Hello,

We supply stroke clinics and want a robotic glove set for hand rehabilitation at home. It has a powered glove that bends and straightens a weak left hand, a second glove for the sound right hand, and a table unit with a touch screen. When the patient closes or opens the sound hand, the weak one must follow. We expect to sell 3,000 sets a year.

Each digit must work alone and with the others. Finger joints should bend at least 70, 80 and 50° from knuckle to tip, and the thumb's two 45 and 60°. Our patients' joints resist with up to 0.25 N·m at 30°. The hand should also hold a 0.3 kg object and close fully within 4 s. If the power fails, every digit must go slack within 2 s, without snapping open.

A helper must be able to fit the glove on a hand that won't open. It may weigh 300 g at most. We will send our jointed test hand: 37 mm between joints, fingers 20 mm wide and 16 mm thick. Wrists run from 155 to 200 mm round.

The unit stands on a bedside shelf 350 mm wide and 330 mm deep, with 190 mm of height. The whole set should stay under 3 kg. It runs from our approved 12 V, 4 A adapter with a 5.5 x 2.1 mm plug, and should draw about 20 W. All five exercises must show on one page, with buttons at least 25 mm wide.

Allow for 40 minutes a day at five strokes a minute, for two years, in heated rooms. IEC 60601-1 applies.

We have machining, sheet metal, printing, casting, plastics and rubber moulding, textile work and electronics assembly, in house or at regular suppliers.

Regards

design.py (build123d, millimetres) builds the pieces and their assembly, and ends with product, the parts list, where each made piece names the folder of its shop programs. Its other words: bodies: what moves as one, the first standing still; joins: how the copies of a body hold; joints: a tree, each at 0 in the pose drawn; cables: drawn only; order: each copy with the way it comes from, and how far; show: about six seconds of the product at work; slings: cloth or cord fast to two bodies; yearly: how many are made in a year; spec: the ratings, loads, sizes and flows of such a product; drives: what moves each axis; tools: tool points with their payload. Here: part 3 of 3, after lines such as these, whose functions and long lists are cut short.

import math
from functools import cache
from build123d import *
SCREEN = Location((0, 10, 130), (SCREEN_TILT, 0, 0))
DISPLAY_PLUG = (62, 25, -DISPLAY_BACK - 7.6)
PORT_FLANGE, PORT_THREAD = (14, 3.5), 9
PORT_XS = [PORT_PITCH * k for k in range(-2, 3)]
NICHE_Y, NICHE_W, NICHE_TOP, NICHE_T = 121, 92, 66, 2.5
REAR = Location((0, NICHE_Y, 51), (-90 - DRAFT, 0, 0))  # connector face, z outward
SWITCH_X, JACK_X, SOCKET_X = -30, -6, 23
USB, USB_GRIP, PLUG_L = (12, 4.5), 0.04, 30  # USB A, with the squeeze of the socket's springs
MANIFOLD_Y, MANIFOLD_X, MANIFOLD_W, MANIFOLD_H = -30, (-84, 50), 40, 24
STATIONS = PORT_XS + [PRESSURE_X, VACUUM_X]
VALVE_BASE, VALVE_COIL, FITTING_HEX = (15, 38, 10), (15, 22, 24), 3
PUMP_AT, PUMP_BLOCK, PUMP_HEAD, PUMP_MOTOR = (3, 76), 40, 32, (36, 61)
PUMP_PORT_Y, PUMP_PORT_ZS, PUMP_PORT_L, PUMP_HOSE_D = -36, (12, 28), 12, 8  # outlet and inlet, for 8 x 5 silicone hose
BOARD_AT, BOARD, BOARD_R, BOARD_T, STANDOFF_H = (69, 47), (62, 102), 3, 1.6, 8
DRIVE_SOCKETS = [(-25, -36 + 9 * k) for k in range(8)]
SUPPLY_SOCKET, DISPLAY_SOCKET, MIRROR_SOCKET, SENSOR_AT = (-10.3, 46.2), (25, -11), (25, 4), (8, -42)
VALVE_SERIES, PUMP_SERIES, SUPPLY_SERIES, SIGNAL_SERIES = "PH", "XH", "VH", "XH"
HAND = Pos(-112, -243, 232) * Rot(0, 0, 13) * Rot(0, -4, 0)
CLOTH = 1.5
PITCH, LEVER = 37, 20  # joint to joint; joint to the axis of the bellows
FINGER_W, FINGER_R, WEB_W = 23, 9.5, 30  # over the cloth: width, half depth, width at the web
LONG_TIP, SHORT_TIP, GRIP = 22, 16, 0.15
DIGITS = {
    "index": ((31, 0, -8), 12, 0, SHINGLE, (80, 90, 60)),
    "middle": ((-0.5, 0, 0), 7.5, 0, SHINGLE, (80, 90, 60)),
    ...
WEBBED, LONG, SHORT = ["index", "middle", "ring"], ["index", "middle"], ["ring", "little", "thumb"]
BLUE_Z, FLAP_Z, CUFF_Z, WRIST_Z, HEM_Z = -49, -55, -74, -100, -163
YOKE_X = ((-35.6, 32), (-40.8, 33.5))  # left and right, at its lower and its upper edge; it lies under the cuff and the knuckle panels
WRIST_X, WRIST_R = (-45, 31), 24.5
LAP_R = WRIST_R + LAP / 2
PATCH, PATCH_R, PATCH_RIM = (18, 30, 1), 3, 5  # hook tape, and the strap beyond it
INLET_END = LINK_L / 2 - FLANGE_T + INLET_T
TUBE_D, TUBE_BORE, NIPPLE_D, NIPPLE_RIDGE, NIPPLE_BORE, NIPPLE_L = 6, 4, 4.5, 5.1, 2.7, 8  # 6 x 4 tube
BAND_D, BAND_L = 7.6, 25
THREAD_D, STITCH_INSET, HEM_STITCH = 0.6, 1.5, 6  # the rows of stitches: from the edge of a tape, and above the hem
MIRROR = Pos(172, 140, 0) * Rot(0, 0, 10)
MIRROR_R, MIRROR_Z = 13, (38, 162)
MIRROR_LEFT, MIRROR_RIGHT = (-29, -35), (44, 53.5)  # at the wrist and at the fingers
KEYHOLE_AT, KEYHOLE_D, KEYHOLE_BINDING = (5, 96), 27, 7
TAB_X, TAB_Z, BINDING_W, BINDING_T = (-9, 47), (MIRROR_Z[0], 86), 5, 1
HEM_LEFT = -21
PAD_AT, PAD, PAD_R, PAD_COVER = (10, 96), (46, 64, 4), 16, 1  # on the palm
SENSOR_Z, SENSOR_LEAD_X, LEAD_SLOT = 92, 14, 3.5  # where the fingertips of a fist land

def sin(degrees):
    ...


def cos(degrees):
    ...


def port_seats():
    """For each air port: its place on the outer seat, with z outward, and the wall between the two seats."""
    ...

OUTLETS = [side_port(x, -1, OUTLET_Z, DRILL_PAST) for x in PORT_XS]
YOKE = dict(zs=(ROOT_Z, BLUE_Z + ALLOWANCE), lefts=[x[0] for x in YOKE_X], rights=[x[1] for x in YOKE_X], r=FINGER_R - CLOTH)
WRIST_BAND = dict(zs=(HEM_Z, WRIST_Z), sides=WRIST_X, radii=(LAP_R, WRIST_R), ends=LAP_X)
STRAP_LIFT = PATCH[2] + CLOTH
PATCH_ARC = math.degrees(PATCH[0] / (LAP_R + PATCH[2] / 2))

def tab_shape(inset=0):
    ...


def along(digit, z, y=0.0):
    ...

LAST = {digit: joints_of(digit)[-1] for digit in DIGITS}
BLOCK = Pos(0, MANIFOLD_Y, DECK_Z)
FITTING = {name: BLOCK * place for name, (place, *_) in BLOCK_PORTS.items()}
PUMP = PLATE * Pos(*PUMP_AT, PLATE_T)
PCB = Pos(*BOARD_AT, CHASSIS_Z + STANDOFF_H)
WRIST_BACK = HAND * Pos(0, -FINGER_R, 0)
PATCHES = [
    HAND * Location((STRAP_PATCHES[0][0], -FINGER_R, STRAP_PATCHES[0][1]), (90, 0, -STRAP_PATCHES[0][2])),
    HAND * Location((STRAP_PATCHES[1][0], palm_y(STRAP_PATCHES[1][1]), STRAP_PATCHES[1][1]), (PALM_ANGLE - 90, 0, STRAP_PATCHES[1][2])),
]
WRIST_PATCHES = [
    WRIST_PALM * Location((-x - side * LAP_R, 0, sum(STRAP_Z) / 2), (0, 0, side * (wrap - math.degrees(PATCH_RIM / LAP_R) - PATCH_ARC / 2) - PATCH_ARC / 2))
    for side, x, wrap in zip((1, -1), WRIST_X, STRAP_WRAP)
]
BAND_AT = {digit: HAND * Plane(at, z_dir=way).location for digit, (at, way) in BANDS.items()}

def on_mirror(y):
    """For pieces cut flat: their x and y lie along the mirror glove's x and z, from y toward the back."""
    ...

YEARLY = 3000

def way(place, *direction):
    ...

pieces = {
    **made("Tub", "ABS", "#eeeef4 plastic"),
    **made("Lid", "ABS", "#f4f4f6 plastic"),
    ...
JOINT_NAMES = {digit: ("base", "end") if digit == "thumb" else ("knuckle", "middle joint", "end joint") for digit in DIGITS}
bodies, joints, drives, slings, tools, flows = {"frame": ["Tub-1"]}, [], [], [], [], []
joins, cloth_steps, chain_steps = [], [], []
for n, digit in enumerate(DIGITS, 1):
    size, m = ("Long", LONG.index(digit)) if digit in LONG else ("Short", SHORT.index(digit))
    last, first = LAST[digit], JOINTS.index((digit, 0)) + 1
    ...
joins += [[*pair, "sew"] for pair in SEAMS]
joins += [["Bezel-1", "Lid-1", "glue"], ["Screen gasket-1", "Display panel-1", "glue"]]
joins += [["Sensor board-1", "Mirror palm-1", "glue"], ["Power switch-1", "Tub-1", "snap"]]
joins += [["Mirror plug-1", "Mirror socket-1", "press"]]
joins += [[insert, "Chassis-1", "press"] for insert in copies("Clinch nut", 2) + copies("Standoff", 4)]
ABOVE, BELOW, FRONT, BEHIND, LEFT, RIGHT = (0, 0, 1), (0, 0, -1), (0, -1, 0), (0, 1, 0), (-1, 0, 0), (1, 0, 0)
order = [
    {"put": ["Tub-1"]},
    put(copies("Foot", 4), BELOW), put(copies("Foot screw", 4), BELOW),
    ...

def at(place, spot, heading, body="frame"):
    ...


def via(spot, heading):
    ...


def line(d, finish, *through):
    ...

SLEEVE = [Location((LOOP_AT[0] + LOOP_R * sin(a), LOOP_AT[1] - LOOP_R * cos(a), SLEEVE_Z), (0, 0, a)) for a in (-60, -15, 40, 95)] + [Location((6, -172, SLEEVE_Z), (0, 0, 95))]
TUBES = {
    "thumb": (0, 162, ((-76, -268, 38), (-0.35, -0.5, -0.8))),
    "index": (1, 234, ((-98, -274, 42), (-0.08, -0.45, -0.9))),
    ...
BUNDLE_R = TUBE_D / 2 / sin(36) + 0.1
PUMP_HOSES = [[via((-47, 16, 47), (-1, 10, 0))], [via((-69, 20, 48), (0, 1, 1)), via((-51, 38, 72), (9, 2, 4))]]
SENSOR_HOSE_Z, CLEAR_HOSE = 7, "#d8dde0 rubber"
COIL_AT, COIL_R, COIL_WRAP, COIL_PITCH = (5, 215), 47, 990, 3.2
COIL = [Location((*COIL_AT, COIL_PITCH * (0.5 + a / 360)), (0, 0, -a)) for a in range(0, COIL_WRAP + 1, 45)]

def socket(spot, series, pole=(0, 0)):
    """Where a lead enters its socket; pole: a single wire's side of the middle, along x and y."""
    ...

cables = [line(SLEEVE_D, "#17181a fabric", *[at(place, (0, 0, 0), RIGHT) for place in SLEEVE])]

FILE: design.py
for digit, (port, angle, drop) in TUBES.items():
    seat, x = port_seats()[port][0], PORT_XS[port]
    inlet_at = along(digit, -PITCH / 2 - INLET_END, -LEVER)
    cables.append(line(
        TUBE_D, "black plastic", at(inlet_at, (0, 0, 0), BELOW), *[at(BAND_AT[digit], (0, 0, s * BAND_L / 2), ABOVE) for s in (-1, 1)], via(*drop),
        *[at(place, (0, -BUNDLE_R * cos(angle), BUNDLE_R * sin(angle)), RIGHT) for place in SLEEVE], at(seat, (0, 0, PORT_FLANGE[1]), BELOW),
    ))
    cables.append(line(TUBE_D, CLEAR_HOSE, *[at(seat, (0, 0, -PORT_THREAD - run), BELOW) for run in (0, NIPPLE_L / 2)], at(BLOCK * OUTLETS[port][0], (0, 0, FITTING_HEX), BELOW)))
for name, z, bends in zip(("feed", "suction"), PUMP_PORT_ZS, PUMP_HOSES):
    cables.append(line(PUMP_HOSE_D, CLEAR_HOSE, at(FITTING[name], (0, 0, FITTING_HEX), ABOVE), *bends, at(PUMP, (-PUMP_BLOCK / 2 - PUMP_PORT_L + 4, PUMP_PORT_Y, z), RIGHT)))
cables.append(line(4, CLEAR_HOSE, at(FITTING["sensor"], (0, 0, FITTING_HEX + 2), ABOVE), via((27, 10, 62), (1, 0, 9)), via((50, 1, 79), (10, -2, 0)), via((77, 4, 58), BELOW), at(PCB, (*SENSOR_AT, BOARD_T + SENSOR_HOSE_Z), BELOW)))
for k, x in enumerate(sorted(STATIONS, reverse=True)):
    top, (sx, sy) = MANIFOLD_H + VALVE_BASE[2] + VALVE_COIL[2], DRIVE_SOCKETS[k]
    cables.append(line(2.2, "black rubber", at(BLOCK, (x, 7, top), (0, 0.6, 1)), via((x + 4, -4 + 2 * k, 98), (0.4, 1, 0)), at(PCB, (sx, sy, 38), BELOW), socket((sx, sy), VALVE_SERIES)))
for s, finish in ((-1, "red rubber"), (1, "black rubber")):
    y = PUMP_AT[1] + 12 * s
    terminal = at(PUMP, (-PUMP_BLOCK / 2 - PUMP_MOTOR[1], 12 * s, PUMP_BLOCK / 2), LEFT)
    cables.append(line(1.6, finish, terminal, via((-89, y, 79), ABOVE), via((-73, y, 93), RIGHT), via((26, 80 + 2 * s, 93), RIGHT), socket(DRIVE_SOCKETS[7], PUMP_SERIES, (0, s))))

cables += [
    line(1.6, "red rubber", at(REAR, (JACK_X, -2, -13), BELOW), via((-12, 101, 54), (-10, -3, 0)), via((-24, 97, 55), (-10, 2, 0)), at(REAR, (SWITCH_X, -3.5, -17), ABOVE)),
    line(
        1.6, "red rubber", at(REAR, (SWITCH_X, 3.5, -17), BELOW), via((-23, 96, 43), (3, 0, -1)), via((20, 105, 37), RIGHT), via((44, 105, 58), ABOVE), via((50.5, 99, 67), (1, -1, 0)),
        socket(SUPPLY_SOCKET, SUPPLY_SERIES, (-1, 0)),
    ),
    line(
        1.6, "black rubber", at(REAR, (JACK_X, 2, -13), BELOW), via((-1, 100, 44), (7, -1, -6)), via((22, 108, 42), RIGHT), via((49, 107, 59), ABOVE), via((55, 100, 68), (1, -1, 0)),
        socket(SUPPLY_SOCKET, SUPPLY_SERIES, (1, 0)),
    ),
    line(2.5, "black rubber", at(REAR, (SOCKET_X + 4, 0, -NICHE_T - 19), BELOW), via((34, 86, 62), (0.4, -0.3, 1)), via((70, 66, 76), (1, -0.5, 0)), socket(MIRROR_SOCKET, SIGNAL_SERIES)),
    line(3, "#8a8d92 rubber", at(SCREEN, DISPLAY_PLUG, way(Location(), *BELOW)), via((60, 66, 104), (0, 10, -1)), via((78, 90, 100), (10, 0, -1)), via((98, 60, 98), FRONT), via((106, -1, 97), (1, -10, 0)), via((111, -19, 77), BELOW), via((106, 3, 62), (-2, 9, 3)), socket(DISPLAY_SOCKET, SIGNAL_SERIES)),
    line(
        3, "#b8b8be rubber", at(MIRROR, (PAD_AT[0] + SENSOR_LEAD_X, MIRROR_R + 2.2, SENSOR_Z), RIGHT), at(MIRROR, (PAD_AT[0] + PAD[0] / 2, MIRROR_R + 2.2, SENSOR_Z), RIGHT),
        at(MIRROR, (52, 26, 72), BELOW), at(MIRROR, (30, 40, 22), (-0.3, 0.2, -1)), via((160, 200, 1.6), LEFT), *[at(place, (0, -COIL_R, 0), LEFT) for place in COIL], at(REAR, (SOCKET_X, 0, PLUG_L), BELOW),
    ),
]


def stitches(finish, on, row, count=24, body="frame"):
    """A row along a flat wire; on(x, y) is its place on the cloth."""
    spots = [(row @ (k / count), row % (k / count)) for k in range(count + 1)]
    return line(THREAD_D, finish, *[at(on(spot.X, spot.Y), (0, 0, THREAD_D / 2), heading, body) for spot, heading in spots])


def flat(place):
    return lambda x, y: place * Pos(x, y)


def pocket_stitches(digit):
    """From the last joint round the fingertip and back, through the lap of pocket and back."""
    out = CLOTH + THREAD_D / 2
    side, tip = FINGER_W / 2 + out, PITCH / 2 + (LONG_TIP if digit in LONG else SHORT_TIP) + out
    row = FilletPolyline((-side, 0), (-side, tip), (side, tip), (side, 0), radius=FINGER_R + CLOTH)
    return stitches(PALE_THREAD, flat(along(digit, PITCH * LAST[digit]) * Rot(90, 0, 0)), row, body=f"{digit} link {LAST[digit] + 1}")


BLUE_THREAD, PALE_THREAD, BLACK_THREAD, ORANGE_THREAD = "#0a55b8 fabric", "#3f97f0 fabric", "#34363b fabric", "#b8480f fabric"
PATCH_ROW = RectangleRounded(PATCH[0] - 2 * STITCH_INSET, PATCH[1] - 2 * STITCH_INSET, PATCH_R).wire()
cables += [stitches(BLUE_THREAD, flat(place * Pos(0, 0, STRAP_LIFT)), PATCH_ROW) for place in PATCHES]
cables += [stitches(BLUE_THREAD, lambda x, y: place * Rot(0, 0, PATCH_ARC * (0.5 + x / PATCH[0])) * Location((0, -LAP_R - STRAP_LIFT, y), (90, 0, 0)), PATCH_ROW) for place in WRIST_PATCHES]
cables += [pocket_stitches(digit) for digit in DIGITS]
cables += [
    line(THREAD_D, BLACK_THREAD, *[
        at(WRIST_BACK * Location((x - side * r, r, z), (0, 0, turn)), (0, -r - THREAD_D / 2, 0), RIGHT)
        for side, x, r, turns in zip((-1, 1), WRIST_X, WRIST_BAND["radii"], (range(-120, 1, 20), range(0, 61, 20))) for turn in turns
    ]) for z in (HEM_Z + HEM_STITCH, WRIST_Z - THREAD_D)
]
cables += [
    stitches(BLACK_THREAD, flat(HAND * Location((0, -YOKE["r"], BLUE_Z - THREAD_D), (90, 0, 0))), Line((YOKE_X[1][0] + FINGER_R, 0), (YOKE_X[1][1] - FINGER_R, 0)), 1),
    stitches(ORANGE_THREAD, flat(on_mirror(-MIRROR_R - CLOTH)), CenterArc(KEYHOLE_AT, (KEYHOLE_D + KEYHOLE_BINDING) / 2, -30, 240), 12),
    stitches(ORANGE_THREAD, flat(on_mirror(-MIRROR_R - 2 * CLOTH - BINDING_T)), Wire(tab_shape(BINDING_W / 2).edges().sort_by(Axis.X)[1:])),
    stitches(BLACK_THREAD, flat(on_mirror(-MIRROR_R - 2 * CLOTH) * Pos(TAB_X[0] + STITCH_INSET, 0)), Line((0, TAB_Z[0] + BINDING_W + 1), (0, TAB_Z[1] - BINDING_W - 1)), 1),
    line(THREAD_D, ORANGE_THREAD, *[
        at(MIRROR * Location((x, 0, TAB_Z[0] + BINDING_W / 2), (0, 0, turn)), (0, -MIRROR_R - CLOTH - THREAD_D / 2, 0), RIGHT)
        for x, turns in ((MIRROR_RIGHT[0] - MIRROR_R, range(30, 181, 30)), (HEM_LEFT + MIRROR_R, range(180, 346, 15))) for turn in turns
    ]),
]


def pose(**bends):
    """Angles for the joints of each digit named; the others are straight."""
    return {f"{digit} {name}": bends.get(digit, (0, 0, 0))[k] for digit, names in JOINT_NAMES.items() for k, name in enumerate(names)}


GRASP = dict(index=(37, 47, 28), middle=(40, 50, 30), ring=(42, 52, 32), little=(56, 62, 36))

product = {
    "name": "Pneumatic hand rehabilitation glove with pump unit",
    "yearly": YEARLY,
    "pieces": pieces,
    "bodies": bodies,
    "joins": joins,
    "joints": joints,
    "slings": slings,
    "drives": drives,
    "tools": tools,
    "cables": cables,
    "order": order,
    "show": [
        {"move": pose(**GRASP), "seconds": 1.4},
        {"move": pose(**GRASP, thumb=(26, 36)), "seconds": 0.8},
        {"move": pose(), "seconds": 1.4},
        {"move": pose(middle=(52, 60, 40)), "seconds": 1.4},
        {"move": pose(index=(39, 50, 30), thumb=(19, 27)), "seconds": 1.4},
        {"move": pose(), "seconds": 1.1},
    ],
    "spec": {"grams": 2400, "volts": 12, "watts": 20, "flows": flows},
}
